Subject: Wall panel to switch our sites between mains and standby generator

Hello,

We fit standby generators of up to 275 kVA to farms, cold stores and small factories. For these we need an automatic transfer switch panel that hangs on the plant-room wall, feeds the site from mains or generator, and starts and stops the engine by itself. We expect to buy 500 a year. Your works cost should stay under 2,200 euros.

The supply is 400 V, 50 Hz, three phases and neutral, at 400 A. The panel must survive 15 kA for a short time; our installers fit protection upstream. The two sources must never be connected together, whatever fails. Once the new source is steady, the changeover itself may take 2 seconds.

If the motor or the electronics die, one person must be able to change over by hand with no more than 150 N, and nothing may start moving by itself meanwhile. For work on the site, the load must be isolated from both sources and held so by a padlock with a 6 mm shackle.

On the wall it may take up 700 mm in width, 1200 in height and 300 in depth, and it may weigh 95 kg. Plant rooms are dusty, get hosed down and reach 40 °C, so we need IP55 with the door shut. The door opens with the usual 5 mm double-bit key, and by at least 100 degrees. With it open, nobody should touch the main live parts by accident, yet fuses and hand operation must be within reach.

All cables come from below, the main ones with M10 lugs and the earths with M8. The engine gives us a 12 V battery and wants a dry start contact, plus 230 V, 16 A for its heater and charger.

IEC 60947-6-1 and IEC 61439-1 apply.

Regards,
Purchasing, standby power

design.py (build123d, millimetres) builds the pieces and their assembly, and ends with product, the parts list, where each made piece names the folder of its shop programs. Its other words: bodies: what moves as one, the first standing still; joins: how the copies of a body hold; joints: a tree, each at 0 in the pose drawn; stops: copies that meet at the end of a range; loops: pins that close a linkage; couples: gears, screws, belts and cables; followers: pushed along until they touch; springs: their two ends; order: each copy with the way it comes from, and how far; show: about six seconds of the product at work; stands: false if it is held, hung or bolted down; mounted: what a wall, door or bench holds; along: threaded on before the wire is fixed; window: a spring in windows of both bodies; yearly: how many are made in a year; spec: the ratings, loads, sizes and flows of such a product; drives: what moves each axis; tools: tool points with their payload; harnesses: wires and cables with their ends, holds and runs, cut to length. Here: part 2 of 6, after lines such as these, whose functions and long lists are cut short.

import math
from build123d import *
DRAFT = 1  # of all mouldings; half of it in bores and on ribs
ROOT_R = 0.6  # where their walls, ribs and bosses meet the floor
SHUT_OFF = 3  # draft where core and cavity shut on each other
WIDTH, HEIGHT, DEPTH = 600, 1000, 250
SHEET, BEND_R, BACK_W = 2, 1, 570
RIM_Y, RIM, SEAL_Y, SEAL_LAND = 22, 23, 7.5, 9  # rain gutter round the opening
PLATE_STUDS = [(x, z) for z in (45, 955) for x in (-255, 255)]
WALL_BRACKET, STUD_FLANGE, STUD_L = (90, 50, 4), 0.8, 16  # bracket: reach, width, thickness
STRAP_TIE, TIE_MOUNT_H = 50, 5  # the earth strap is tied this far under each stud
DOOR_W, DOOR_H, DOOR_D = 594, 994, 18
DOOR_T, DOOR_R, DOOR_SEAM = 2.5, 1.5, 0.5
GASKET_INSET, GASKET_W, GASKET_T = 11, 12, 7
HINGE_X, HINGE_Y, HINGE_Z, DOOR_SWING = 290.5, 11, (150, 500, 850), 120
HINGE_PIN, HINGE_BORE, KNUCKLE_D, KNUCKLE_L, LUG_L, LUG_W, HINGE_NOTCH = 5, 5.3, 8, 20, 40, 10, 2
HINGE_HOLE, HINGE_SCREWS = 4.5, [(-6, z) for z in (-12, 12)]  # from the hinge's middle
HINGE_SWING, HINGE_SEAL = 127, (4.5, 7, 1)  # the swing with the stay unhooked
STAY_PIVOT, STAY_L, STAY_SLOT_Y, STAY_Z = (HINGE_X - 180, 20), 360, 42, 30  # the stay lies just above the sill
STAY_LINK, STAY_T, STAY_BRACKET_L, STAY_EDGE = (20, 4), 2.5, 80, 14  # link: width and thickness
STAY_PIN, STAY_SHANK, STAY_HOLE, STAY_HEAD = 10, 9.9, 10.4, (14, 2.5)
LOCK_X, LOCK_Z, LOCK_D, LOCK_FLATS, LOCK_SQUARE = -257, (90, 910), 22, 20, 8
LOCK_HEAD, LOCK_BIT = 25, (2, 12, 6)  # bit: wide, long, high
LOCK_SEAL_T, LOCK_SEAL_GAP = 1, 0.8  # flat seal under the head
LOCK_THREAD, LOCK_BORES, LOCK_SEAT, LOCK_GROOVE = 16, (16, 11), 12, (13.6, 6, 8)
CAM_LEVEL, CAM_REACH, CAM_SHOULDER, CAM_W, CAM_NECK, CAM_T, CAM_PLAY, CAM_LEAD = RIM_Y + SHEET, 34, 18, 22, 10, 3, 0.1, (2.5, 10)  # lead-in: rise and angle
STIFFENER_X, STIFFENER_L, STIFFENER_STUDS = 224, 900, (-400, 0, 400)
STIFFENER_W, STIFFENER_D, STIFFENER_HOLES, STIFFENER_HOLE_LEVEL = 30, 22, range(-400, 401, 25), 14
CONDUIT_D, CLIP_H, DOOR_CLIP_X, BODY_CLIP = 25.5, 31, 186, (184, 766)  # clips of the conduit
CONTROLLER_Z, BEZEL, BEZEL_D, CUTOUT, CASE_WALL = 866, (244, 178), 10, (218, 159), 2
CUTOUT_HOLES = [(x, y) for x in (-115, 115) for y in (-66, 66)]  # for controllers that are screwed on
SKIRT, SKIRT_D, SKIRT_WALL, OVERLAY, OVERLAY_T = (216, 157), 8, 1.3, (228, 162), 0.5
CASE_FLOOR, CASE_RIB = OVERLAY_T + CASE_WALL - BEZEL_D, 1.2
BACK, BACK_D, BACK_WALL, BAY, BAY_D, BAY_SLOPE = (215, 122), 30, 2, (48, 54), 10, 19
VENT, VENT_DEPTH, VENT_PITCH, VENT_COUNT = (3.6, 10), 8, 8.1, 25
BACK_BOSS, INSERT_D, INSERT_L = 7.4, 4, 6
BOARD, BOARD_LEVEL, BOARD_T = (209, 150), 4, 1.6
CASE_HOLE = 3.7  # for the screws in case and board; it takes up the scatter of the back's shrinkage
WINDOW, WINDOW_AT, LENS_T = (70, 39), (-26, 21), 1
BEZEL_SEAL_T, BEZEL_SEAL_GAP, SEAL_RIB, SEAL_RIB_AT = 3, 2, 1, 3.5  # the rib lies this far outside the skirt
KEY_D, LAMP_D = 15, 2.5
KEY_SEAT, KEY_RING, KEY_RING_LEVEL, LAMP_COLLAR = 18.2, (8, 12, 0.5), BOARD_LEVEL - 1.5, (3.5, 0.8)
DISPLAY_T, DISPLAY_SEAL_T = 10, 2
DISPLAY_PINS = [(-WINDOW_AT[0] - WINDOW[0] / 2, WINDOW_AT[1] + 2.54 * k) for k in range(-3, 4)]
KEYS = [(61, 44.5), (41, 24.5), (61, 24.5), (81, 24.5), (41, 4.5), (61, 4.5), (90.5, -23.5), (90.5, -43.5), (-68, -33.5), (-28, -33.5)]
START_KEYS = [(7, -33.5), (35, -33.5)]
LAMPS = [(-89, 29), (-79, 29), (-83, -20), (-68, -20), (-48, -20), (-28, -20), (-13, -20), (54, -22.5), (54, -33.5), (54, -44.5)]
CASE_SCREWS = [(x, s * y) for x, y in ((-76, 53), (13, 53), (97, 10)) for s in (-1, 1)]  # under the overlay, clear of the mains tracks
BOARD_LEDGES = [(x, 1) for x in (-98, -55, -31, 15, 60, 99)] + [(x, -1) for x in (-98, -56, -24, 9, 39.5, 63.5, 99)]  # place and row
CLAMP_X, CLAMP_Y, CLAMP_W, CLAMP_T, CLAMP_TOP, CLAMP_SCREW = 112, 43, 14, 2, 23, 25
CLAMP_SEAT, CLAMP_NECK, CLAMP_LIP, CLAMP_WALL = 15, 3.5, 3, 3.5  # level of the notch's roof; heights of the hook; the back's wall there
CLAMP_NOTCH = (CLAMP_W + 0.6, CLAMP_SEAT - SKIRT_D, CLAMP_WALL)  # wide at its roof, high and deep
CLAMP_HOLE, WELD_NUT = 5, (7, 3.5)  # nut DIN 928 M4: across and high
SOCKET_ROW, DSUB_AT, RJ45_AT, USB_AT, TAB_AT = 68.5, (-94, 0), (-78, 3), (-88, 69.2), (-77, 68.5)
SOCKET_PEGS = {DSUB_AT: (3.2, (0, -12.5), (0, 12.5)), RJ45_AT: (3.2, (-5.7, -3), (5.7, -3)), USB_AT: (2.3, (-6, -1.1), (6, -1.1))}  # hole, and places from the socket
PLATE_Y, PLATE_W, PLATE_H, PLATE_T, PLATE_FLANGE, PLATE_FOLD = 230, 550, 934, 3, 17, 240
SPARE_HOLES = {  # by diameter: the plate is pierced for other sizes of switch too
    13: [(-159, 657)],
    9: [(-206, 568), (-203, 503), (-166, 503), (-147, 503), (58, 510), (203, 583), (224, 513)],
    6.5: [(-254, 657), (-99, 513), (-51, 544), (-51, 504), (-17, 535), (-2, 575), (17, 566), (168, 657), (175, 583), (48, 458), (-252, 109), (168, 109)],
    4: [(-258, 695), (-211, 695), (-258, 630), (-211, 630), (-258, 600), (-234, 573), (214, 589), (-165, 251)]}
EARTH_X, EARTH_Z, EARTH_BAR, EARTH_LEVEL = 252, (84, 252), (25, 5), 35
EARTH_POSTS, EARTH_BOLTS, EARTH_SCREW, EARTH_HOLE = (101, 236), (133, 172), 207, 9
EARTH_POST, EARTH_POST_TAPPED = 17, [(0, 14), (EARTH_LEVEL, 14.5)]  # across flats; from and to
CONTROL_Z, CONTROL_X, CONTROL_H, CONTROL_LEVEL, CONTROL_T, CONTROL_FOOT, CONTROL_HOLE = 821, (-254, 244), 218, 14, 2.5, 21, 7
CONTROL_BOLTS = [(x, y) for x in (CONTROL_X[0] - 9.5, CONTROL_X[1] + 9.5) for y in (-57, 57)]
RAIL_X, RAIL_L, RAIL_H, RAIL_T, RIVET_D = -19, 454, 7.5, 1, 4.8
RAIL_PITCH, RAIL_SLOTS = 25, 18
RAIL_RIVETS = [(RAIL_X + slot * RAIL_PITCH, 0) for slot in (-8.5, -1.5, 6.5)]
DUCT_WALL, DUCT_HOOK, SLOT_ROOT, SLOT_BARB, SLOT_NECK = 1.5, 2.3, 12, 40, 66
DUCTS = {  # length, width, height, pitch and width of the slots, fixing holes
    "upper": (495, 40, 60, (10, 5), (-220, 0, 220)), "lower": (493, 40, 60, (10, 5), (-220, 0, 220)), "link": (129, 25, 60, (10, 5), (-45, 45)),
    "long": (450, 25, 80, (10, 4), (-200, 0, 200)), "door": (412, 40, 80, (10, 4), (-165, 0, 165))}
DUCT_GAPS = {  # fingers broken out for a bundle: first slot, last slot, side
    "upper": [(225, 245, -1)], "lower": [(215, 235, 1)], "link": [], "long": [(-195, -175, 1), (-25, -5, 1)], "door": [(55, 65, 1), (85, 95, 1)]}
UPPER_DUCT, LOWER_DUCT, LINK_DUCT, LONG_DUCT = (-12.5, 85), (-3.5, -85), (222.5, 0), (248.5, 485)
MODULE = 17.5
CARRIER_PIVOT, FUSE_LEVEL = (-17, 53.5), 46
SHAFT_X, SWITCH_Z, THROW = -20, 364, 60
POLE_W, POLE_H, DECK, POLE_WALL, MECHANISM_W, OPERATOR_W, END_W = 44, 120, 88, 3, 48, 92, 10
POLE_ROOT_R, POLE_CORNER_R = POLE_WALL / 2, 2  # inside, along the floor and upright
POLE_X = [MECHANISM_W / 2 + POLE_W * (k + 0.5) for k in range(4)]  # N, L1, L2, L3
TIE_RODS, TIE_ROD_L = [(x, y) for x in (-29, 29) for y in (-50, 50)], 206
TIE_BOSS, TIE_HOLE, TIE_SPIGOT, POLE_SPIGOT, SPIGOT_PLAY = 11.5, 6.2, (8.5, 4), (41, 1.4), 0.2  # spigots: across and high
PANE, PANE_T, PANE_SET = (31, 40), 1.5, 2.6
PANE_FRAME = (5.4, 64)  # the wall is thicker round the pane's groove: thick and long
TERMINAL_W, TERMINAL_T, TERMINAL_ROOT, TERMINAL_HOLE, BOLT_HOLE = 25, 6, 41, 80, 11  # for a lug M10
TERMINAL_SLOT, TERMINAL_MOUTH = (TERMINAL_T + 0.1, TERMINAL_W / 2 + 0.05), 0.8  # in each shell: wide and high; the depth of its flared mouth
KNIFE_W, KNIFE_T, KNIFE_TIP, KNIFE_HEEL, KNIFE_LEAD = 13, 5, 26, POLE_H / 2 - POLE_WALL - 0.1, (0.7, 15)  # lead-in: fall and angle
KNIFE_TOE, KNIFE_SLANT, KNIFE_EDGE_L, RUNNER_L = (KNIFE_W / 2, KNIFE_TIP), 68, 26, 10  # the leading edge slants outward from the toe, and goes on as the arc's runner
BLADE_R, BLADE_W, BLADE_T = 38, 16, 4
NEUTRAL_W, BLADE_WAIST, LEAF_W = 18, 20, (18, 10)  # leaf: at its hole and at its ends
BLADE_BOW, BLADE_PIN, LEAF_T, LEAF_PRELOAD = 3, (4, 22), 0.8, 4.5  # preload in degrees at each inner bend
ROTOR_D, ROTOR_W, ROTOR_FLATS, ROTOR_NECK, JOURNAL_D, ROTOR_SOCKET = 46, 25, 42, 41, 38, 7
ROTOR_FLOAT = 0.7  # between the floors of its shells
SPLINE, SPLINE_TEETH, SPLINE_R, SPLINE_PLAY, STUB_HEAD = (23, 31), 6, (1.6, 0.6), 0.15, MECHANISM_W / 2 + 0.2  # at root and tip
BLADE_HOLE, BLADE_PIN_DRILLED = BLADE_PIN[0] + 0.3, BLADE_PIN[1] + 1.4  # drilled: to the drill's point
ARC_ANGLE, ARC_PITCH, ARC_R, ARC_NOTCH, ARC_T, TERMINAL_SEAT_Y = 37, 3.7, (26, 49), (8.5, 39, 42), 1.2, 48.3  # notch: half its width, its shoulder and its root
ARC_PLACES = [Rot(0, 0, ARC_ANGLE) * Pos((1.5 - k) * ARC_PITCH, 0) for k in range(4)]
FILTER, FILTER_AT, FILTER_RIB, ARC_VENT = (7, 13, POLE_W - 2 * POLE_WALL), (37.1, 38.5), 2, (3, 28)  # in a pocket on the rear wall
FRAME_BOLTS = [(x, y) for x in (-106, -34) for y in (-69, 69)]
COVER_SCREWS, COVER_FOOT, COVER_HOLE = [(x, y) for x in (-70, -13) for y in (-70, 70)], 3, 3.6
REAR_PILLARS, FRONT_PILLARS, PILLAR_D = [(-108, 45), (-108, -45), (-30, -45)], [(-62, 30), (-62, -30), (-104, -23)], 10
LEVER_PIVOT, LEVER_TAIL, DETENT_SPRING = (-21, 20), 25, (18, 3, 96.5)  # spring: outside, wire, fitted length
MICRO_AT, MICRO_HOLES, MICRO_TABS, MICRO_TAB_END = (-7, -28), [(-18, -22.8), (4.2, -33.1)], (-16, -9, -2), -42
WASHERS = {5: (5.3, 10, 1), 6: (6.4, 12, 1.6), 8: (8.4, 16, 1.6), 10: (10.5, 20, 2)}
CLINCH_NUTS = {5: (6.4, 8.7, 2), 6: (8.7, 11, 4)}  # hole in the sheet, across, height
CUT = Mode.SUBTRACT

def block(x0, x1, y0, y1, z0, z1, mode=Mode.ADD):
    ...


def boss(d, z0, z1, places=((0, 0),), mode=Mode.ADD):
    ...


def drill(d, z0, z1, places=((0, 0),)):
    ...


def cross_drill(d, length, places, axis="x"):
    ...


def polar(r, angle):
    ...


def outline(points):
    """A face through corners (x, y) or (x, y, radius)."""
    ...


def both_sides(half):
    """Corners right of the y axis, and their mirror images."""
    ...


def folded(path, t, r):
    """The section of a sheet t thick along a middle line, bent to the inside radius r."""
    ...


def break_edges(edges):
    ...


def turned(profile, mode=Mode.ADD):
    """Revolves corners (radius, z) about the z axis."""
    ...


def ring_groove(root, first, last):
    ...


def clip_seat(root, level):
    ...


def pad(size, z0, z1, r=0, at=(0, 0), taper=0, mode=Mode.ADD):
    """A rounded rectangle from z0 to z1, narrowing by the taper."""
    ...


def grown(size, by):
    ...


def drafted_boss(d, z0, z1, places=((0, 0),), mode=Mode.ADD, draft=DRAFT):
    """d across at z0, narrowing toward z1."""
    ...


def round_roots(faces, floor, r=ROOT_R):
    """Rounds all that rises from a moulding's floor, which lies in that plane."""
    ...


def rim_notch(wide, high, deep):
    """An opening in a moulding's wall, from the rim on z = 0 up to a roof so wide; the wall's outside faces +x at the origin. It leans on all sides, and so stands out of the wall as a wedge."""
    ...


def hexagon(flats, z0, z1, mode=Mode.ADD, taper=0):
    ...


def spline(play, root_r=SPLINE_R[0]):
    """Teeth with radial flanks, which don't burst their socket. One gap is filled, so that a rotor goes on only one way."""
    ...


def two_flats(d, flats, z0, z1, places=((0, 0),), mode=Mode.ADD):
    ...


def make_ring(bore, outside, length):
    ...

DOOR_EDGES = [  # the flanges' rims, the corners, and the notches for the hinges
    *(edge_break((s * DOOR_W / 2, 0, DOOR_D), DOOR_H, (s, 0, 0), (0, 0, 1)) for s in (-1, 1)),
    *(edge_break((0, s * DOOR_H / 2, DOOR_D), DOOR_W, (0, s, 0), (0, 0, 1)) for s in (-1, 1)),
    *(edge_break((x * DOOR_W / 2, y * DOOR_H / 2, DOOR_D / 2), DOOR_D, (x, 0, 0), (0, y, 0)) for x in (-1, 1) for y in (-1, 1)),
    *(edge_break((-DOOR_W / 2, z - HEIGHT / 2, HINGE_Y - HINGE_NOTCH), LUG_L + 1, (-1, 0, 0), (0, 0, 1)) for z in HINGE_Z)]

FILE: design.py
def make_door(edges=DOOR_EDGES):
    """Seen from inside, its face on z = 0. The corners are welded and ground."""
    x, y, h, bend = DOOR_W / 2, DOOR_H / 2, DOOR_T / 2, DOOR_T + DOOR_R
    with BuildPart() as door:
        extrude(Plane.XZ * folded(both_sides([(x - h, DOOR_D), (x - h, h)]), DOOR_T, DOOR_R), y - bend, both=True)
        extrude(Plane.YZ * folded(both_sides([(y - h, DOOR_D), (y - h, h)]), DOOR_T, DOOR_R), x - bend, both=True)
        for s in (-1, 1):  # the side flanges lap the ends of the other two
            block(s * x, s * (x - DOOR_T), -y, y, bend, DOOR_D)
            block(DOOR_T + DOOR_SEAM - x, x - DOOR_T - DOOR_SEAM, s * y, s * (y - DOOR_T), bend, DOOR_D)
        break_edges(edges)
        for z in HINGE_Z:  # the flange swings past the hinge lugs
            pad((3 * DOOR_T, LUG_L + 1), HINGE_Y - HINGE_NOTCH, DOOR_D, at=(-x, z - HEIGHT / 2), mode=CUT)
        middle = CONTROLLER_Z - HEIGHT / 2
        pad(CUTOUT, 0, DOOR_T, 1, (0, middle), mode=CUT)
        drill(4.5, 0, DOOR_T, [(hx, middle + hy) for hx, hy in CUTOUT_HOLES])
        two_flats(LOCK_D + 0.5, LOCK_FLATS + 0.2, 0, DOOR_T, [(-LOCK_X, z - HEIGHT / 2) for z in LOCK_Z], CUT)  # standard quarter-turn cut-out
    return door.part


def make_door_gasket():
    """Soft closed-cell EPDM, 20 kPa at a quarter squeezed. The bead is cut from sheet, at its free height"""
    outside = grown((DOOR_W, DOOR_H), -GASKET_INSET)
    with BuildPart() as gasket:
        pad(outside, 0, GASKET_T, GASKET_W + 2)
        pad(grown(outside, -GASKET_W), 0, GASKET_T, 4, mode=CUT)
    return gasket.part


def make_stiffener():
    """A channel, pierced for accessories"""
    h = DOOR_T / 2
    with BuildPart() as rail:
        extrude(Plane.XZ * folded(both_sides([(STIFFENER_W / 2 - h, STIFFENER_D), (STIFFENER_W / 2 - h, h)]), DOOR_T, DOOR_T), STIFFENER_L / 2, both=True)
        drill(8, 0, DOOR_T, [(0, y) for y in STIFFENER_STUDS])
        cross_drill(4.5, STIFFENER_W, [(0, y, STIFFENER_HOLE_LEVEL) for y in STIFFENER_HOLES])
    return rail.part


def make_conduit_clip():
    """Screws onto a stud; the conduit lies along x."""
    with BuildPart() as clip:
        with BuildSketch(Plane.YZ):
            add(outline(both_sides([(8, 0), (8, CLIP_H)])))
            with Locations((0, CLIP_H)):
                Circle(CONDUIT_D / 2 + 2.5)
                Circle(CONDUIT_D / 2, mode=CUT)
        extrude(amount=8, both=True)
        drill(6, 0, STUD_L + 1)
    return clip.part


def make_tie_mount():
    """The wire lies along y, and the tie passes under its bridge."""
    with BuildPart() as mount:
        pad((19, 19), 0, 1.5, 2)
        pad((6, 9), 1.5, TIE_MOUNT_H, 1)
        block(-3, 3, -2.5, 2.5, 1.5, TIE_MOUNT_H - 1.5, CUT)
    return mount.part


def hinge_casting():
    foot, flange = RIM_Y - HINGE_Y, DOOR_W / 2 - HINGE_X + 0.3
    near, far, toe = (tuple(Vector(p).rotate(Axis.Z, HINGE_SWING))[:2] for p in ((2.5, -HINGE_NOTCH), (flange, -HINGE_NOTCH), (flange, DOOR_T + DOOR_R + 0.5 - HINGE_Y)))
    with BuildPart() as casting:
        with BuildSketch():
            Circle(KNUCKLE_D / 2 - 0.1)
            add(outline([(-3.5, -1.5), (0, 0), near, (*far, 0.3), (*toe, 0.5), (toe[0], foot, 0.5), (-LUG_W, foot, 0.5), (-LUG_W, 3, 2)]))
        extrude(amount=LUG_L / 2, both=True)
    return casting.part


def make_hinge_lug():
    """Stands in the gutter, about the hinge's axis; its slanted face stops the door if the stay is unhooked"""
    casting = hinge_casting()
    with BuildPart() as lug:
        add(casting)
        drill(HINGE_BORE, -LUG_L, LUG_L)
        cross_drill(4, 2 * RIM_Y, [(x, 0, z) for x, z in HINGE_SCREWS], "y")  # tapped
    return lug.part


def make_hinge_knuckle():
    return make_ring(HINGE_PIN, KNUCKLE_D, KNUCKLE_L)


def stay_slider(swing):
    """Where the stay's pin lies along its slot when the door is open so far."""
    pivot = (Vector(STAY_PIVOT) - (HINGE_X, HINGE_Y)).rotate(Axis.Z, swing) + (HINGE_X, HINGE_Y)
    return pivot.X - math.sqrt(STAY_L ** 2 - (STAY_SLOT_Y - pivot.Y) ** 2)


def make_stay_rail():
    """An angle behind the sill. The end of its slot stops the door and so spares the hinges"""
    h, first, last = STAY_T / 2, stay_slider(0) - 2, stay_slider(DOOR_SWING) - (STAY_HOLE - STAY_SHANK) / 2
    path = [(RIM_Y + SHEET + h, 8 - STAY_Z), (RIM_Y + SHEET + h, h), (STAY_SLOT_Y + STAY_EDGE, h)]
    with BuildPart() as rail:
        extrude(Plane.YZ.offset(first - STAY_EDGE) * folded(path, STAY_T, STAY_T), last - first + 2 * STAY_EDGE)
        with BuildSketch():
            SlotCenterPoint(((first + last) / 2, STAY_SLOT_Y), (last, STAY_SLOT_Y), STAY_HOLE)
        extrude(amount=STAY_T, mode=CUT)
    return rail.part


def make_stay_bracket():
    """An angle on the door, above the gasket. The origin is in the pin's hole"""
    h, x, door = STAY_T / 2, STAY_BRACKET_L / 2, DOOR_T - STAY_PIVOT[1]
    with BuildPart() as bracket:
        extrude(Plane.YZ * folded([(door + h, 25), (door + h, h), (STAY_EDGE, h)], STAY_T, STAY_T), x, both=True)
        extrude(outline(both_sides([(x, door), (x, door + 3 * STAY_T), (6, STAY_EDGE, 10)])), 25, mode=Mode.INTERSECT)
        drill(STAY_HOLE, 0, STAY_T)
    return bracket.part


STAY_EYES, STAY_GROOVE = [(0, 0), (-STAY_L, 0)], clip_seat(8, -WASHERS[10][2] - STAY_T - 1.5)


def make_stay_link():
    wide, t = STAY_LINK
    with BuildPart() as link:
        with BuildSketch():
            SlotCenterPoint((-STAY_L / 2, 0), (0, 0), wide)
        extrude(amount=t)
        drill(STAY_PIN, 0, t, STAY_EYES)
    return link.part


def make_stay_pin():
    """Pressed into the link up to its head; the link's underside lies on z = 0"""
    r, seat, t, (head, high), end = STAY_SHANK / 2, STAY_PIN / 2 + 0.03, STAY_LINK[1], STAY_HEAD, STAY_GROOVE[1] - 2.5
    with BuildPart() as pin:
        turned([(0, end), (r - 0.5, end), (r, end + 0.5), (r, 0), (seat, 0.5), (seat, t), (head / 2, t), (head / 2, t + high - 0.5), (head / 2 - 0.5, t + high), (0, t + high)])
        ring_groove(*STAY_GROOVE)
    return pin.part


def make_lock_housing():
    """The door's face lies on z = 0 and the barrel points inward; the lug at its end stops the cam both ways."""
    end, r, (wide, narrow) = CAM_LEVEL + CAM_T, LOCK_D / 2, LOCK_BORES
    with BuildPart() as housing:
        turned([(0, -LOCK_SEAL_GAP), (r, -LOCK_SEAL_GAP), (r, LOCK_THREAD - 1.2), (r - 1.2, LOCK_THREAD), (r - 1.2, end), (0, end)])  # M22 x 1.5
        block(-LOCK_FLATS / 2, LOCK_FLATS / 2, -LOCK_D, LOCK_D, -LOCK_SEAL_GAP, end, Mode.INTERSECT)
        turned([(0, -5), (10.5, -5), (LOCK_HEAD / 2, -3, 2), (LOCK_HEAD / 2, -LOCK_SEAL_GAP), (0, -LOCK_SEAL_GAP)])
        turned([(0, -5), (wide / 2 + 0.5, -5), (wide / 2, -3.8), (wide / 2, LOCK_SEAT), (0, LOCK_SEAT)], CUT)  # with a lead-in for the O-ring
        drill(narrow, LOCK_SEAT, CAM_LEVEL)
        drill(wide, CAM_LEVEL - CAM_PLAY, end)
        block(-CAM_NECK / 2, LOCK_D, -CAM_NECK / 2, LOCK_D, CAM_LEVEL - CAM_PLAY, end, CUT)
    return housing.part


def lock_insert_blank():
    (head, stem), (groove, first, last) = (d / 2 - 0.05 for d in LOCK_BORES), LOCK_GROOVE
    face, seat, end = -LOCK_BIT[2] / 2, LOCK_SEAT - 0.5, CAM_LEVEL + CAM_T - 0.2
    with BuildPart() as blank:
        turned([(0, face - 1), (2.5, face - 1), (2.5, face), (head, face), (head, first), (groove / 2, first), (groove / 2, last), (head, last), (head, seat), (stem, seat), (stem, end), (0, end)])
        drill(5, CAM_LEVEL - 8, end)  # tapped
        drill(4.2, CAM_LEVEL - 10.5, end)
    return blank.part


def make_lock_insert():
    """For a 5 mm double-bit key."""
    blank, (wide, long, high) = lock_insert_blank(), LOCK_BIT
    with BuildSketch() as bits:
        Circle(2.5)
        Rectangle(wide, long)
        fillet(bits.vertices().sort_by_distance((0, 0, 0))[:4], 1.6)
    with BuildPart() as insert:
        add(blank)
        drill(LOCK_HEAD, -high / 2, high / 2)
        extrude(bits.sketch, high / 2, both=True)
        with BuildSketch(Plane.XY.offset(CAM_LEVEL)):
            Circle(7)
            Rectangle(LOCK_SQUARE, LOCK_SQUARE, mode=CUT)
        extrude(amount=CAM_T, mode=CUT)
    return insert.part


def make_lock_cam():
    neck, w, (rise, angle) = CAM_NECK / 2, CAM_W / 2, CAM_LEAD
    with BuildPart() as cam:
        boss(15.4, 0, CAM_T)
        extrude(outline([(0, -neck), (12, -neck, 3), (CAM_SHOULDER, -w, 3), (CAM_REACH, -w, 6), (CAM_REACH, w, 6), (CAM_SHOULDER, w, 3), (12, neck, 3), (0, neck)]), CAM_T)
        pad((LOCK_SQUARE + 0.1, LOCK_SQUARE + 0.1), 0, CAM_T, 0.4, mode=CUT)
        lead_in = outline([(rise / math.tan(math.radians(angle)) - w, 0), (-w, 0), (-w, rise)])  # draws the door onto its gasket
        extrude(Plane.YZ.offset(CAM_SHOULDER - 2) * lead_in, CAM_REACH, mode=CUT)
    return cam.part


# ---------------------------------------------------------------- controller: seen from behind, the door's face on z = 0

def from_behind(places):
    return [(-x, y) for x, y in places]


def make_controller_case():
    channel, window = CASE_WALL - BEZEL_D, from_behind([WINDOW_AT])[0]
    with BuildPart() as case:
        pad(BEZEL, 0, -BEZEL_D, 4, taper=3)
        fillet(case.edges().group_by(Axis.Z)[0], CASE_WALL + ROOT_R)
        pad(grown(BEZEL, -CASE_WALL), 0, channel, 2, taper=3, mode=CUT)
        pad(SKIRT, channel, SKIRT_D, 2.5, taper=DRAFT / 2)
        pad(grown(SKIRT, -SKIRT_WALL), SKIRT_D, CASE_FLOOR, 1.2, taper=DRAFT / 2, mode=CUT)
        # a frame round the display, sleeves for the light pipes, and ledges that bear the board under its plugs
        pad(grown(WINDOW, 4.8 + CASE_RIB), CASE_FLOOR, CASE_FLOOR + 5, 2.2, window, DRAFT)
        pad(grown(WINDOW, 4.8), CASE_FLOOR + 5, CASE_FLOOR, 1, window, DRAFT, CUT)
        drafted_boss(LAMP_D + 2 * CASE_RIB, CASE_FLOOR, CASE_FLOOR + 2, from_behind(LAMPS))
        drafted_boss(10, CASE_FLOOR, BOARD_LEVEL, CASE_SCREWS)
        for level in (channel, CASE_FLOOR):
            round_roots(case.faces(), Plane.XY.offset(level))
        with BuildSketch(Plane.XY.offset(channel)):  # rib under the gasket
            RectangleRounded(*grown(SKIRT, SEAL_RIB_AT + SEAL_RIB), 3 + SEAL_RIB)
            RectangleRounded(*grown(SKIRT, SEAL_RIB_AT), 3, mode=CUT)
        extrude(amount=-channel - BEZEL_SEAL_GAP, taper=DRAFT / 2)
        drafted_boss(7.4, channel, -BEZEL_SEAL_GAP, CUTOUT_HOLES)  # rings press the gasket round the door's spare holes
        drafted_boss(4.8, -BEZEL_SEAL_GAP, channel, CUTOUT_HOLES, CUT)
        for x, row in BOARD_LEDGES:
            pad((CASE_RIB, 7), CASE_FLOOR, BOARD_LEVEL, at=(x, row * (SKIRT[1] / 2 - 4.2)), taper=DRAFT / 2)
        pad(grown(OVERLAY, 0.2), -BEZEL_D, OVERLAY_T - BEZEL_D, 3, mode=CUT)
        drafted_boss(6.6, -BEZEL_D, BOARD_LEVEL - CASE_WALL, CASE_SCREWS, CUT)
        drill(CASE_HOLE, 0, BOARD_LEVEL, CASE_SCREWS)
        pad(WINDOW, -BEZEL_D, CASE_FLOOR, 1, window, DRAFT, CUT)
        pad(grown(WINDOW, 3.2), -BEZEL_D, OVERLAY_T + LENS_T - BEZEL_D, 1, window, mode=CUT)
        drafted_boss(KEY_SEAT, -BEZEL_D, CASE_FLOOR, from_behind(KEYS + START_KEYS), CUT)
        drill(LAMP_D, -BEZEL_D, 0, from_behind(LAMPS))
        drill(LAMP_COLLAR[0] + 0.2, -BEZEL_D, OVERLAY_T + LAMP_COLLAR[1] - BEZEL_D, from_behind(LAMPS))
    return case.part


def make_overlay():
    with BuildPart() as overlay:
        pad(OVERLAY, 0, OVERLAY_T, 3)
        pad(WINDOW, 0, OVERLAY_T, 1, from_behind([WINDOW_AT])[0], mode=CUT)
        drill(KEY_D + 0.6, 0, OVERLAY_T, from_behind(KEYS + START_KEYS))
        drill(LAMP_D + 0.1, 0, OVERLAY_T, from_behind(LAMPS))
    return overlay.part


def make_lens():
    with BuildPart() as lens:
        pad(grown(WINDOW, 3), 0, LENS_T, 1)
    return lens.part


def make_key():
    """A rubber key whose sleeve stands on the board and seals in the case with a lip, which water presses tighter. The web between them folds;
    the carbon ring that is moulded onto the stem then bridges two pads."""
    r, top, web, fold = KEY_D / 2, -BEZEL_D - 0.8, CASE_FLOOR + 2, CASE_FLOOR + 3.8
    lip, tip = KEY_SEAT / 2 + 0.2, OVERLAY_T + 0.5 - BEZEL_D
    with BuildPart() as key:
        turned([(0, top), (r, top, 0.7), (r, web), (r + 0.7, fold), (r + 0.9, fold), (r + 0.95, tip), (lip - 0.3, tip), (lip, tip + 0.6), (lip, CASE_FLOOR),
                (r + 2.2, CASE_FLOOR), (r + 2.3, BOARD_LEVEL), (r + 1.3, BOARD_LEVEL), (r + 1.2, fold + 0.6), (r + 0.4, fold + 0.6), (r - 0.4, web + 0.4),
                (6.1, web + 0.4), (KEY_RING[1] / 2, KEY_RING_LEVEL), (KEY_RING[0] / 2, KEY_RING_LEVEL), (3.8, CASE_FLOOR), (0, CASE_FLOOR)])
    return key.part


def make_light_pipe():
    """Its collar lies between case and overlay."""
    with BuildPart() as pipe:
        boss(LAMP_D + 0.04, 0, BEZEL_D + 2)
        boss(LAMP_COLLAR[0], OVERLAY_T, OVERLAY_T + LAMP_COLLAR[1])
    return pipe.part


def make_display():
    """Its pins pass through the board and are soldered behind it."""
    with BuildPart() as display:
        pad(grown(WINDOW, 4), -DISPLAY_T, 0, at=from_behind([WINDOW_AT])[0])
        boss(0.7, 0, BOARD_T + 1.5, DISPLAY_PINS)
    return display.part


def make_display_gasket():
    """At its free height; it presses the display onto the board and keeps dust from the window"""
    with BuildPart() as gasket:
        pad(grown(WINDOW, 4.2), 0, DISPLAY_SEAL_T, 1.5)
        pad(grown(WINDOW, 0.2), 0, DISPLAY_SEAL_T, 1.5, mode=CUT)
    return gasket.part


def make_controller_gasket():
    """At its free height; the bezel's rib squeezes it by a third against the door"""
    with BuildPart() as gasket:
        pad(grown(BEZEL, -3), 0, BEZEL_SEAL_T, 2)
        pad(SKIRT, 0, BEZEL_SEAL_T, 2.5, mode=CUT)
    return gasket.part


def make_controller_board():
    with BuildPart() as board:
        pad(BOARD, 0, BOARD_T, 2)
        drill(CASE_HOLE, 0, BOARD_T, CASE_SCREWS)
        drill(1, 0, BOARD_T, DISPLAY_PINS)
        for (x, y), (d, *pegs) in SOCKET_PEGS.items():
            drill(d, 0, BOARD_T, [(x + u, y + v) for u, v in pegs])
    return board.part


def back_form(inset=0):
    """The back as a solid, less the bay of the data sockets; with an inset, the room inside."""
    with BuildPart() as form:
        pad(grown(BACK, -inset), SKIRT_D, BACK_D - inset, 3.5 - inset, taper=DRAFT)
        fall = (BACK_D - BAY_D + inset) * math.tan(math.radians(BAY_SLOPE))
        for level, by in ((BACK_D, inset), (BAY_D - inset, inset - fall)):
            with BuildSketch(Plane((-BACK[0] / 2, 0, level))):
                RectangleRounded(*grown((2 * BAY[0], BAY[1]), by), 1.5 + inset)
        loft(mode=CUT)
        fillet(form.edges().group_by(Axis.Z)[-1], BACK_WALL + ROOT_R - inset)
    return form.part


def back_vents():
    """Along both long edges."""
    with BuildPart(mode=Mode.PRIVATE) as vents:
        with BuildSketch(Plane.XY.offset(BACK_D)):
            with GridLocations(VENT_PITCH, BACK[1], VENT_COUNT, 2):
                Rectangle(*VENT)
        extrude(amount=-VENT_DEPTH, taper=SHUT_OFF)
    return vents.part


def clamp_notches():
    return [Rot(0, 0, turn) * Pos(BACK[0] / 2, s * CLAMP_Y, SKIRT_D) * rim_notch(*CLAMP_NOTCH) for turn in (0, 180) for s in (-1, 1)]


def make_controller_back():
    outside, room, floor = back_form(), back_form(BACK_WALL), BACK_D - BACK_WALL
    with BuildPart() as back:
        add(outside)
        add(room, mode=CUT)
        pad((15.5, 33), BAY_D, BAY_D - BACK_WALL, 1, DSUB_AT, DRAFT, CUT)
        pad((20, 21), BAY_D, BAY_D - BACK_WALL, 1, RJ45_AT, DRAFT, CUT)
        drafted_boss(BACK_BOSS, floor, BOARD_LEVEL + BOARD_T, CASE_SCREWS, draft=DRAFT / 2)
        fillet(back.edges(Select.LAST).filter_by_position(Axis.Z, floor - 0.1, floor + 0.1), ROOT_R)
        for x, y in CASE_SCREWS[:4]:  # ribs tie the outer bosses to the wall
            pad((CASE_RIB, 5), floor + 0.5, SKIRT_D, at=(x, math.copysign(BACK[1] / 2 - 3.5, y)), taper=DRAFT / 2)
        drafted_boss(INSERT_D, BOARD_LEVEL + BOARD_T, floor, CASE_SCREWS, CUT, DRAFT / 2)
        add(back_vents(), mode=CUT)
        for side, y in [(side, s * CLAMP_Y) for side in (-1, 1) for s in (-1, 1)]:  # the wall is thicker over the clamps' notches
            pad((2, CLAMP_W + 2), CLAMP_SEAT, floor + 0.5, at=(side * (BACK[0] / 2 - CLAMP_WALL + 1), y), taper=-DRAFT)
        add(clamp_notches(), mode=CUT)
    return back.part


def make_controller_clamp():
    """A channel about its screw's axis. The screw runs in a weld nut and jacks against the door; the cheeks hook behind the back's wall,
    and their heels bear on its outside, so that the clamp can't tip."""
    h, heel, low, top = CLAMP_T / 2, BACK[0] / 2 - 0.1 - CLAMP_X, CLAMP_SEAT - CLAMP_NECK, CLAMP_SEAT + CLAMP_LIP
    lip, toe = heel - CLAMP_WALL - 0.1, CLAMP_HOLE + 1
    cheek = [(heel, CLAMP_TOP), (heel, CLAMP_SEAT), (lip, CLAMP_SEAT), (lip, top, 0.8), (lip - CLAMP_NECK, top, 0.8), (lip - CLAMP_NECK, low, 1.5), (0, low, 3), (toe, top - 1, 3), (toe, CLAMP_TOP)]
    with BuildPart() as clamp:
        extrude(Plane.YZ * folded(both_sides([(CLAMP_W / 2 - h, low), (CLAMP_W / 2 - h, CLAMP_TOP - h)]), CLAMP_T, BEND_R), CLAMP_W, both=True)
        extrude(Plane.XZ * outline(cheek), CLAMP_W, both=True, mode=Mode.INTERSECT)
        drill(CLAMP_HOLE, CLAMP_TOP - CLAMP_T, CLAMP_TOP)
    return clamp.part


def pole_places(poles, pitch, y=0):
    return [((k - (poles - 1) / 2) * pitch, y) for k in range(poles)]


def make_screw_plug(poles, pitch):
    """An upright header with its screw plug: wires enter from above, screws face +y."""
    wide, high, deep = poles * pitch, 4 * pitch, 3 * pitch
    with BuildPart() as plug:
        pad((wide + 0.8, 1.7 * pitch), 0, high / 2)
        extrude(Plane.YZ * outline([(-pitch, high / 2), (deep - pitch, high / 2), (deep - pitch, high - 2), (pitch, high - 2), (0.7 * pitch, high), (-pitch, high)]), wide / 2, both=True)
        for place in pole_places(poles, pitch):
            pad((0.65 * pitch, 0.8 * pitch), high - 6, high, at=place, mode=CUT)
        for x, _ in pole_places(poles - 1, pitch):
            block(x - 0.2, x + 0.2, pitch, deep - pitch, high - 2.4, high - 2, CUT)
        cross_drill(0.7 * pitch, 6, [(x, y, 0.7 * high) for x, y in pole_places(poles, pitch, deep - pitch)], "y")
    return plug.part


def make_serial_socket():
    flange, posts = 6, SOCKET_PEGS[DSUB_AT][1:]
    with BuildPart() as socket:
        pad((12.5, 31), 0, flange, 1)
        extrude(Pos(0, 0, flange) * outline([(-4.2, -8, 2), (4.2, -9.3, 2), (4.2, 9.3, 2), (-4.2, 8, 2)]), 6)
        extrude(Pos(0, 0, flange) * outline([(-3.7, -7.5, 1.5), (3.7, -8.7, 1.5), (3.7, 8.7, 1.5), (-3.7, 7.5, 1.5)]), 6, mode=CUT)
        boss(1, flange, flange + 5, [(x, y) for x, poles in ((1.4, 5), (-1.4, 4)) for y, _ in pole_places(poles, 2.77)])
        boss(5, flange, flange + 5, posts)
        drill(2.8, flange + 1, flange + 5, posts)
    return socket.part


def make_network_socket():
    with BuildPart() as socket:
        pad((16, 19), 0, 13)
        pad((16, 15), 13, 17, at=(0, -2))
        pad((12, 7), 5, 17, at=(0, -1), mode=CUT)
        pad((6, 4), 5, 17, at=(0, -6), mode=CUT)
    return socket.part


def make_usb_socket():
    """USB-B, about the middle of its pads."""
    middle = (0, -1.15)
    with BuildPart() as socket:
        pad((14, 13), 0, 16, at=middle)
        pad((8.5, 7.8), 7, 16, 1, middle, mode=CUT)
        pad((5.5, 3.2), 7, 15, at=middle)
    return socket.part


def make_earth_tab():
    with BuildPart() as tab:
        pad((2.5, 7), 0, 3)
        pad((0.8, 6.3), 3, 12)
    return tab.part


# ---------------------------------------------------------------- mounting plate and control section

def duct_holes(name, at, upright=False):
    return [(at[0], at[1] + s) if upright else (at[0] + s, at[1]) for s in DUCTS[name][4]]


def on_switch(places):
    return [(SHAFT_X + x, SWITCH_Z + y) for x, y in places]


DUCT_RIVETS = duct_holes("upper", UPPER_DUCT) + duct_holes("lower", LOWER_DUCT) + duct_holes("link", LINK_DUCT, True)
END_X = POLE_X[-1] + POLE_W / 2 + END_W
FOOT_BOLTS = [(END_X + 18, y) for y in (-30, 30)]
PLATE_NUTS = on_switch(FRAME_BOLTS + FOOT_BOLTS) + [(x, CONTROL_Z + y) for x, y in CONTROL_BOLTS]  # M6, clinched in from behind
EARTH_FIXINGS = [(EARTH_X, z) for z in EARTH_POSTS]
LONG_DUCT_RIVETS = duct_holes("long", LONG_DUCT, True)

def make_mounting_plate():
    x, y, h = PLATE_W / 2, PLATE_H / 2, PLATE_T / 2
    with BuildPart() as plate:
        extrude(Plane.XZ.offset(-HEIGHT / 2) * folded(both_sides([(x - h, -PLATE_FLANGE), (x - h, -h)]), PLATE_T, PLATE_T), PLATE_H / 2 - 25, both=True)
        pad((PLATE_W - 16, PLATE_H), -PLATE_T, 0, 5, (0, HEIGHT / 2))
        for s in (-1, 1):  # the ends are folded back between the studs
            pad((2 * PLATE_FOLD + 6, 18), -PLATE_T, 0, 1, (0, (HEIGHT + s * PLATE_H) / 2), mode=CUT)
        extrude(Plane.YZ * Pos(HEIGHT / 2, 0) * folded(both_sides([(y - h, -PLATE_FLANGE), (y - h, -h)]), PLATE_T, PLATE_T), PLATE_FOLD, both=True)
        drill(10, -PLATE_T, 0, PLATE_STUDS)
        for d, places in SPARE_HOLES.items():
            drill(d, -PLATE_T, 0, places)
        drill(12, -PLATE_T, 0, on_switch(REAR_PILLARS + [LEVER_PIVOT] + MICRO_HOLES))  # room for the switch's screws
        drill(6, -PLATE_T, 0, on_switch(COVER_SCREWS))
        drill(CLINCH_NUTS[6][0], -PLATE_T, 0, PLATE_NUTS)
        drill(EARTH_HOLE, -PLATE_T, 0, EARTH_FIXINGS)
        drill(RIVET_D + 0.1, -PLATE_T, 0, LONG_DUCT_RIVETS)
    return plate.part


def make_control_plate():
    (left, right), h = CONTROL_X, CONTROL_T / 2
    path = [(left - CONTROL_FOOT, h), (left + h, h), (left + h, CONTROL_LEVEL - h), (right - h, CONTROL_LEVEL - h), (right - h, h), (right + CONTROL_FOOT, h)]
    with BuildPart() as plate:
        extrude(Plane.XZ * folded(path, CONTROL_T, CONTROL_T), CONTROL_H / 2, both=True)
        drill(CONTROL_HOLE, 0, CONTROL_T, CONTROL_BOLTS)
        drill(RIVET_D + 0.1, CONTROL_T, CONTROL_LEVEL, RAIL_RIVETS + DUCT_RIVETS)
    return plate.part


def duct_slots(name):
    length, _, _, (pitch, _), _ = DUCTS[name]
    return [x for x, _ in pole_places(int(length / pitch) - 1, pitch)]


def make_duct(name):
    """Slotted duct along x; in the deep ones, barbs keep the wires in the slots."""
    length, width, height, (_, slot), holes = DUCTS[name]
    w, t, top, wide, narrow = width / 2, DUCT_WALL, height - DUCT_WALL, slot / 2, slot / 4
    half = [(w, 0), (w, top - 6), (w - DUCT_HOOK, top - 4.5), (w - DUCT_HOOK, top - 2), (w - t, top - 2), (w - t, top), (w - 3.5, top), (w - 3.5, top - 5.2), (w - t, top - 6.6), (w - t, t)]
    barbed = [(wide, SLOT_BARB - 2), (narrow, SLOT_BARB), (wide, SLOT_BARB + 2), (wide, SLOT_NECK - 2), (narrow, SLOT_NECK), (narrow, height)]
    with BuildPart() as punch:
        extrude(Plane.XZ * outline(both_sides([(wide, SLOT_ROOT), *(barbed if height > SLOT_NECK else [(wide, height)])])), width, both=True)
    with BuildPart() as duct:
        extrude(Plane.YZ * outline(both_sides(half)), length / 2, both=True)
        for first, last, side in DUCT_GAPS[name]:
            block(first, last, 0, side * w, SLOT_ROOT, height, CUT)
        drill(RIVET_D + 0.2, 0, t, [(x, 0) for x in holes])
        if name == "door":  # it sits on weld studs
            drill(8, 0, t, [(x, 0) for x in (*holes, -DOOR_CLIP_X)])
        with Locations([(x, 0) for x in duct_slots(name)]):
            add(punch.part, mode=CUT)
    return duct.part


def make_duct_lid(name):
    length, width, height = DUCTS[name][:3]
    w, t, top = width / 2, DUCT_WALL, height - DUCT_WALL
    half = [(w, height, 1), (w, top - 4.2), (w - t, top - 4.2), (w - DUCT_HOOK, top - 2), (w - t, top - 2), (w - t, top)]
    with BuildPart() as lid:
        extrude(Plane.YZ * outline(both_sides(half)), length / 2, both=True)
    return lid.part


def make_rail():
    """DIN rail 35 x 7.5 to EN 60715."""
    with BuildPart() as rail:
        extrude(Plane.YZ * folded(both_sides([(17.5, RAIL_H - 0.5), (13, RAIL_H - 0.5), (13, 0.5)]), 1, 0.5), RAIL_L / 2, both=True)
        with BuildSketch():
            with GridLocations(RAIL_PITCH, 0, RAIL_SLOTS, 1):
                SlotOverall(15, 5.3)
        extrude(amount=1, mode=CUT)
    return rail.part


def rail_body(width, front):
    """A device on a DIN foot (EN 60715), the rail's lips under z = 0. front: its corners (y, z) from top to bottom."""
    foot = [(front[-1][0], -4), (-17.65, -4), (-16.4, -1.6), (-16.4, -1.1), (-17.65, -1.1), (-17.65, 0), (17.65, 0), (17.65, -1.2), (16.2, -1.4), (16.2, -4), (front[0][0], -4)]
    extrude(Plane.YZ * outline(front + foot), width / 2, both=True)


def screw_wells(d, z0, z1, places=((0, 0),)):
    """Wells, each with the slotted head of a clamping screw on its floor."""
    drill(d, z0, z1, places)
    boss(d - 0.6, z0, z0 + 3, places)
    for place in places:
        pad((d - 0.3, d / 6), z0 + 2, z0 + 3, at=place, mode=CUT)


def make_fuse_holder():
    with BuildPart() as holder:
        rail_body(MODULE, both_sides([(38, 42, 1.5), (22.5, 42), (22.5, 57, 1)]))
        chamfer(holder.edges().filter_by(Axis.X, reverse=True).filter_by_position(Axis.Z, 10, 60), 0.3)
        block(-6.5, 6.5, -21, 24, 30, 57, CUT)
        screw_wells(6, 34, 42, [(0, -30.5), (0, 30.5)])
        for s in (-1, 1):
            block(-4, 4, s * 30, s * 38, 16, 26, CUT)
        cross_drill(3.1, 15.5, [(0, *CARRIER_PIVOT)])
    return holder.part


def make_fuse_carrier():
    with BuildPart() as carrier:
        extrude(Plane.YZ * outline([(-20.8, 39), (21.5, 39), (21.5, 57.2), (-20.8, 57.2, 3.7)]), 6.4, both=True)
        extrude(Plane.YZ * outline([(6, 57.2), (21.5, 57.2), (21.5, 65, 1), (8, 65, 1)]), MODULE / 2 - 0.5, both=True)
        block(-6.4, 6.4, -13, 6, 57.2, 58)
        with Locations((0, *CARRIER_PIVOT)):
            Cylinder(1.5, 15, rotation=(0, 90, 0))
        cross_drill(10.4, 39, [(0, 0, FUSE_LEVEL)], "y")  # holder 10x38
        block(-5.2, 5.2, -19.5, 19.5, 39, FUSE_LEVEL, CUT)
        for s in (-1, 1):  # lips keep the link in
            block(s * 4.7, s * 5.2, -6, 6, FUSE_LEVEL - 3.2, FUSE_LEVEL - 2.2)
    return carrier.part


def make_fuse():
    with BuildPart() as fuse:
        turned([(0, -19), (5.15, -19), (5.15, -9.5), (5.05, -9.5), (5.05, 9.5), (5.15, 9.5), (5.15, 19), (0, 19)])
    return fuse.part


def make_terminal_block():
    with BuildPart() as terminal:
        rail_body(8, both_sides([(22, 30), (17, 42)]))
        screw_wells(5, 33, 42, [(0, -10.5), (0, 10.5)])
        for s in (-1, 1):
            block(-3, 3, s * 2, s * 5, 34, 42, CUT)
            block(-2.6, 2.6, s * 14, s * 22, 16, 24, CUT)
    return terminal.part


def make_partition():
    with BuildPart() as partition:
        rail_body(2, both_sides([(22, 30), (17, 42)]))
    return partition.part


def make_deck_terminal():
    with BuildPart() as terminal:
        rail_body(6, both_sides([(33, 30), (30, 36), (17, 36), (17, 56), (14, 60)]))
        screw_wells(4, 28, 36, [(0, -24), (0, 24)])
        screw_wells(4, 52, 60, [(0, -8), (0, 0), (0, 8)])
        for s in (-1, 1):
            block(-2, 2, s * 26, s * 33, 16, 22, CUT)
            block(-2, 2, s * 11, s * 17, 42, 48, CUT)
    return terminal.part


def make_end_stop():
    with BuildPart() as stop:
        rail_body(8, both_sides([(22.5, 28), (17, 35)]))
        screw_wells(4.5, 25, 35)
        for s in (-1, 1):
            block(-2.5, 2.5, s * 6, s * 14, 32, 35, CUT)
    return stop.part


RELAY_PINS = [(x, y) for x in (-3.75, 3.75) for y in (-15, 5)]
MODULE_PINS = [(-3.75, -24), (3.75, -24)]


def make_relay_socket():
    with BuildPart() as socket:
        rail_body(15.8, [(38, 22), (29, 22), (29, 38), (21, 38), (21, 52), (12, 52), (12, 24), (-46, 24)])
        extrude(Plane.YZ * outline([(14, 52), (14, 56), (10, 68), (-2, 68), (-2, 49.2), (12, 49.2), (12, 52)]), 6, both=True)  # retaining lever
        for y, level in ((33.5, 22), (25, 38), (17.5, 52), (-35, 24)):
            screw_wells(4.5, level - 5, level, pole_places(2, 7.5, y))
        for y, level in ((38, 11), (29, 28), (-46, 11)):
            cross_drill(3.5, 10, [(x, y, level) for x, _ in pole_places(2, 7.5)], "y")
        drill(1.2, 19, 24, RELAY_PINS + MODULE_PINS)
    return socket.part


def make_slim_relay():
    with BuildPart() as relay:
        pad((12.4, 29), 0, 25, 0.8, (0, -3.5))
        boss(1.23, -4, 0, RELAY_PINS)
    return relay.part


def make_relay_module():
    with BuildPart() as module:
        pad((15, 10), 0, 27, 1, (0, -24))
        boss(1.23, -4, 0, MODULE_PINS)
    return module.part


def make_earth_bar():
    with BuildPart() as bar:
        block(-EARTH_BAR[0] / 2, EARTH_BAR[0] / 2, 0, EARTH_Z[1] - EARTH_Z[0], 0, EARTH_BAR[1])
        drill(EARTH_HOLE, 0, EARTH_BAR[1], [(0, z - EARTH_Z[0]) for z in EARTH_POSTS + EARTH_BOLTS])
        drill(5, 0, EARTH_BAR[1], [(0, EARTH_SCREW - EARTH_Z[0])])  # tapped
    return bar.part


def make_earth_post():
    """Tapped at both ends. A bolt from behind fixes it to the plate, so that the front bolt and its lug come off without a nut."""
    with BuildPart() as post:
        hexagon(EARTH_POST, 0, EARTH_LEVEL)
        drill(6.8, 0, EARTH_LEVEL)
        for ends in EARTH_POST_TAPPED:
            drill(8, *ends)
    return post.part


# ---------------------------------------------------------------- poles: z along the rotor, y up, x toward the mounting plate
# At 400 A the bars carry 1.3 A/mm2, the terminals 2.7 and each pair of blades 3.1. A pole has two gaps of 14 at O, and of 11 while the other source is on.

def pole_outline(inset=0, decks=1):
    front, rear, top, r = inset - DECK / 2, DECK * (decks - 0.5) - inset, POLE_H / 2 - inset, 1 if inset else 3
    half = [(rear, top, r), (front + 7, top, r), (front + 7, 44 - inset, 1), (front + 2, 42 - inset, 1), (front + 2, 32 - inset, 1), (front, 30 - inset, 1)]
    return outline(half + [(p[0], -p[1], *p[2:]) for p in reversed(half)])


def pole_form(wide, decks=1):
    return extrude(pole_outline(0, decks), wide, taper=DRAFT)


def pole_room(deep, rib, rib_at, decks=1):
    """Inside a shell or the end cover, round one rib and the tie rods' bosses, which are joined to the wall"""
    with BuildSketch(mode=Mode.PRIVATE) as plan:
        add(pole_outline(POLE_WALL, decks))
        for x, y in [(x + k * DECK, y) for k in range(decks) for x, y in TIE_RODS]:
            SlotCenterPoint((x, math.copysign(POLE_H / 2, y)), (x, y), TIE_BOSS, mode=CUT)
        with Locations(rib_at):
            Rectangle(*rib, mode=CUT)
        offset(amount=-POLE_CORNER_R)
        offset(amount=POLE_CORNER_R)
    with BuildPart(mode=Mode.PRIVATE) as room:
        extrude(plan.sketch, deep, taper=DRAFT)
        round_roots(room.faces(), Plane.XY.offset(deep), POLE_ROOT_R)
    return room.part


def pole_openings():
    """The window, the gas outlet, and the shallow mouths of the terminals' slots."""
    front, top, foot = (Rot(0, 0, turn) * Pos(reach / 2, 0) for turn, reach in ((180, DECK), (90, POLE_H), (-90, POLE_H)))
    return [front * rim_notch(PANE[1] - 0.5, PANE[0] / 2, 2 * POLE_WALL), Pos(FILTER_AT[0] + 1, 0) * top * rim_notch(ARC_VENT[0], ARC_VENT[1] / 2, POLE_WALL + 1),
            *(end * rim_notch(*TERMINAL_SLOT, TERMINAL_MOUTH) for end in (top, foot))]


def pole_shell():
    """The right half of a pole, parted at z = 0."""
    wide, floor, front = POLE_W / 2, POLE_W / 2 - POLE_WALL, -DECK / 2
    pole_form(wide)
    add(pole_room(floor, PANE_FRAME, (front + PANE_FRAME[0] / 2, 0)), mode=CUT)
    pad((PANE_T + 0.1, PANE[1] + 4.2), PANE[0] / 2 + 2.1, 0, at=(front + PANE_SET, 0), taper=-DRAFT / 2, mode=CUT)
    for turn, s in ((0, 1), (180, -1)):
        # seat of the terminal
        pad((KNIFE_W, 19), floor, KNIFE_T / 2 + 0.1, at=(0, s * TERMINAL_SEAT_Y), taper=DRAFT)
        pad((TERMINAL_SLOT[0], 24), TERMINAL_SLOT[1], 0, at=(0, s * (TERMINAL_ROOT + 11.9)), taper=-DRAFT / 2, mode=CUT)
        # slotted pad for the arc plates
        bed = outline(both_sides([(2.25 * ARC_PITCH, ARC_R[0] - 2), (2.25 * ARC_PITCH, ARC_R[1] + 8.5)]))
        extrude(Pos(0, 0, floor) * Rot(0, 0, turn + ARC_ANGLE) * bed, -4, taper=DRAFT)
        slot = outline(both_sides([(ARC_T / 2 + 0.08, ARC_R[0] - 0.1), (ARC_T / 2 + 0.08, ARC_R[1] + 0.1)]))
        for place in ARC_PLACES:
            extrude(Rot(0, 0, turn) * place * slot, floor - 1, mode=CUT)
    # The gas of both chutes expands in the pole, turns round a baffle, and is cooled in the filter. It leaves upward at the rear corner, far from studs and wires
    (thick, high, _), (x, y) = FILTER, FILTER_AT
    foot, top = y - high / 2 - FILTER_RIB, POLE_H / 2 - 1
    pad((FILTER_RIB, top - foot), floor, 0, at=(x - (thick + FILTER_RIB) / 2, (foot + top) / 2), taper=DRAFT / 2)
    pad((thick, FILTER_RIB), floor, 0, at=(x + ARC_VENT[0] - 0.5, foot + FILTER_RIB / 2), taper=DRAFT / 2)
    add(pole_openings(), mode=CUT)


def pole_bores(spigot=0):
    drill(JOURNAL_D, 0, POLE_W)
    drafted_boss(TIE_HOLE, -spigot, POLE_W / 2, TIE_RODS, CUT, DRAFT / 2)


def make_right_shell():
    """The spigot round its journal centres the next pole."""
    with BuildPart() as shell:
        pole_shell()
        drafted_boss(TIE_SPIGOT[0] + SPIGOT_PLAY, 0, TIE_SPIGOT[1] + SPIGOT_PLAY, TIE_RODS, CUT)
        drafted_boss(POLE_SPIGOT[0], POLE_W / 2, POLE_W / 2 + POLE_SPIGOT[1])
        pole_bores()
    return shell.part


def make_left_shell():
    """Its four spigots locate the right shell, and screen the sleeved tie rods from contacts and arc."""
    with BuildPart() as shell:
        pole_shell()
        drafted_boss(TIE_SPIGOT[0], 0, -TIE_SPIGOT[1], TIE_RODS)
        drafted_boss(POLE_SPIGOT[0] + SPIGOT_PLAY, POLE_W / 2, POLE_W / 2 - POLE_SPIGOT[1] - SPIGOT_PLAY / 2, mode=CUT)
        pole_bores(TIE_SPIGOT[1])
        mirror(about=Plane.XY, mode=Mode.REPLACE)
    return shell.part


def make_arc_filter():
    with BuildPart() as mesh:
        Box(*FILTER)
        fillet(mesh.edges(), POLE_ROOT_R)
    return mesh.part


def make_pane():
    with BuildPart() as pane:
        pad(grown(PANE, 2), -PANE_T / 2, PANE_T / 2, 1)
    return pane.part


def make_terminal():
    w, slot = TERMINAL_W / 2, KNIFE_T / 2 + 0.05
    with BuildPart() as terminal:
        extrude(outline(both_sides([(slot, KNIFE_HEEL + 1, 1), (slot, TERMINAL_ROOT, 1.5), (w, TERMINAL_ROOT, 1.5), (w, TERMINAL_HOLE + w, 1.5)])), TERMINAL_T / 2, both=True)
        drill(BOLT_HOLE, -TERMINAL_T, TERMINAL_T, [(0, TERMINAL_HOLE)])
    return terminal.part


KNIFE_EDGE = [Vector(KNIFE_TOE) + polar(along, 90 + KNIFE_SLANT) for along in (0, KNIFE_EDGE_L)]


def knife_blank():
    w, knee = KNIFE_W / 2, KNIFE_EDGE[1]
    horn = knee + polar(RUNNER_L, 90 + ARC_ANGLE)
    return extrude(outline([(*KNIFE_TOE, 2.5), (w, BLADE_R - 1, 2.5), (17, TERMINAL_ROOT, 2.5), (17, KNIFE_HEEL, 2.5), (-w, KNIFE_HEEL, 2.5),
                            (horn.X, horn.Y, 2.5), (knee.X, knee.Y, 2.5)]), KNIFE_T / 2, both=True)


def make_knife():
    """The fixed contact, brazed into the terminal's slot; its heel bears on the shell, and its bevels spread the blades.
    They leave it with their tips, in the mouth of the chute, and the runner leads the arc on along the first plate"""
    h, (fall, angle) = KNIFE_T / 2, KNIFE_LEAD
    across = Pos(KNIFE_TOE) * Rot(0, 0, KNIFE_SLANT) * Plane.XZ.location
    with BuildPart() as knife:
        knife_blank()
        for s in (-1, 1):
            extrude(across * outline([(0, s * h), (fall / math.tan(math.radians(angle)), s * h), (0, s * (h - fall))]), POLE_H / 2, both=True, mode=CUT)
    return knife.part


def make_blade(wide=BLADE_W):
    w, waist, tip = wide / 2, BLADE_WAIST / 2, BLADE_R - 0.5
    with BuildPart() as blade:
        extrude(outline(both_sides([(w, -tip, 3), (w, -22, 4), (waist, -18, 4), (waist, 18, 4), (w, 22, 4), (w, tip, 3)])), BLADE_T)
        drill(BLADE_HOLE, 0, BLADE_T)
    return blade.part


def make_neutral_blade():
    """Wider than those of the phases, it makes first and breaks last"""
    return make_blade(NEUTRAL_W)


def make_blade_spring():
    """A bow as it sits: its back bears on the rotor and each end presses the blade with 40 N. It is widest where it is bent most"""
    h, (middle, end) = LEAF_T / 2, (w / 2 for w in LEAF_W)
    with BuildPart() as spring:
        extrude(Plane.YZ * folded(both_sides([(31, h), (26, h), (5, BLADE_BOW - h)]), LEAF_T, 5), middle, both=True)
        extrude(outline(both_sides([(end, -BLADE_R), (end, -24), (middle, -7), (middle, 7), (end, 24), (end, BLADE_R)])), BLADE_BOW, mode=Mode.INTERSECT)
        drill(BLADE_HOLE, 0, BLADE_BOW)
    return spring.part


def rotor_drum():
    r, j, end, neck, w = ROTOR_D / 2, JOURNAL_D / 2 - 0.12, POLE_W / 2 - 0.1, (POLE_W - ROTOR_FLOAT) / 2 - POLE_WALL, ROTOR_W / 2
    half = [(r - 0.2, w, 1), (ROTOR_NECK / 2, w), (ROTOR_NECK / 2 - 0.15, neck), (j, neck), (j, end), (0, end)]
    turned([(p[0], -p[1], *p[2:]) for p in reversed(half)] + [(r, 0)] + half)


def drafted_spline(play, z0, z1):
    face = spline(play)
    with BuildPart(mode=Mode.PRIVATE) as teeth:
        extrude(Pos(0, 0, z0) * face, z1 - z0)
        draft(teeth.faces().filter_by(Plane.XY, reverse=True), Plane.XY.offset(z0), DRAFT / 2)
    return teeth.part


def rotor_moulding():
    """Drawn closed. The spline at its right end drives the next pole; a motor that stalls on a welded contact stresses it to 13 MPa."""
    end, low, high = POLE_W / 2, KNIFE_T / 2 - 0.2, KNIFE_T / 2 + BLADE_T + BLADE_BOW
    plug, socket = drafted_spline(-SPLINE_PLAY / 2, end - 0.1, end + ROTOR_SOCKET - 0.5), drafted_spline(SPLINE_PLAY / 2, -end, ROTOR_SOCKET - end)
    with BuildPart() as rotor:
        rotor_drum()
        pad((ROTOR_D, ROTOR_FLATS), -end, end, mode=Mode.INTERSECT)
        add(plug)
        add(socket, mode=CUT)
        drafted_boss(6, end + ROTOR_SOCKET - 0.5, BLADE_PIN[1] / 2, mode=CUT)
        for s in (-1, 1):
            slot = Plane.XZ * outline(both_sides([(BLADE_WAIST / 2 + 0.05, s * level) for level in (low, high)]))
            extrude(slot, ROTOR_D / 2, both=True, taper=-DRAFT / 2, mode=CUT)
    return rotor.part
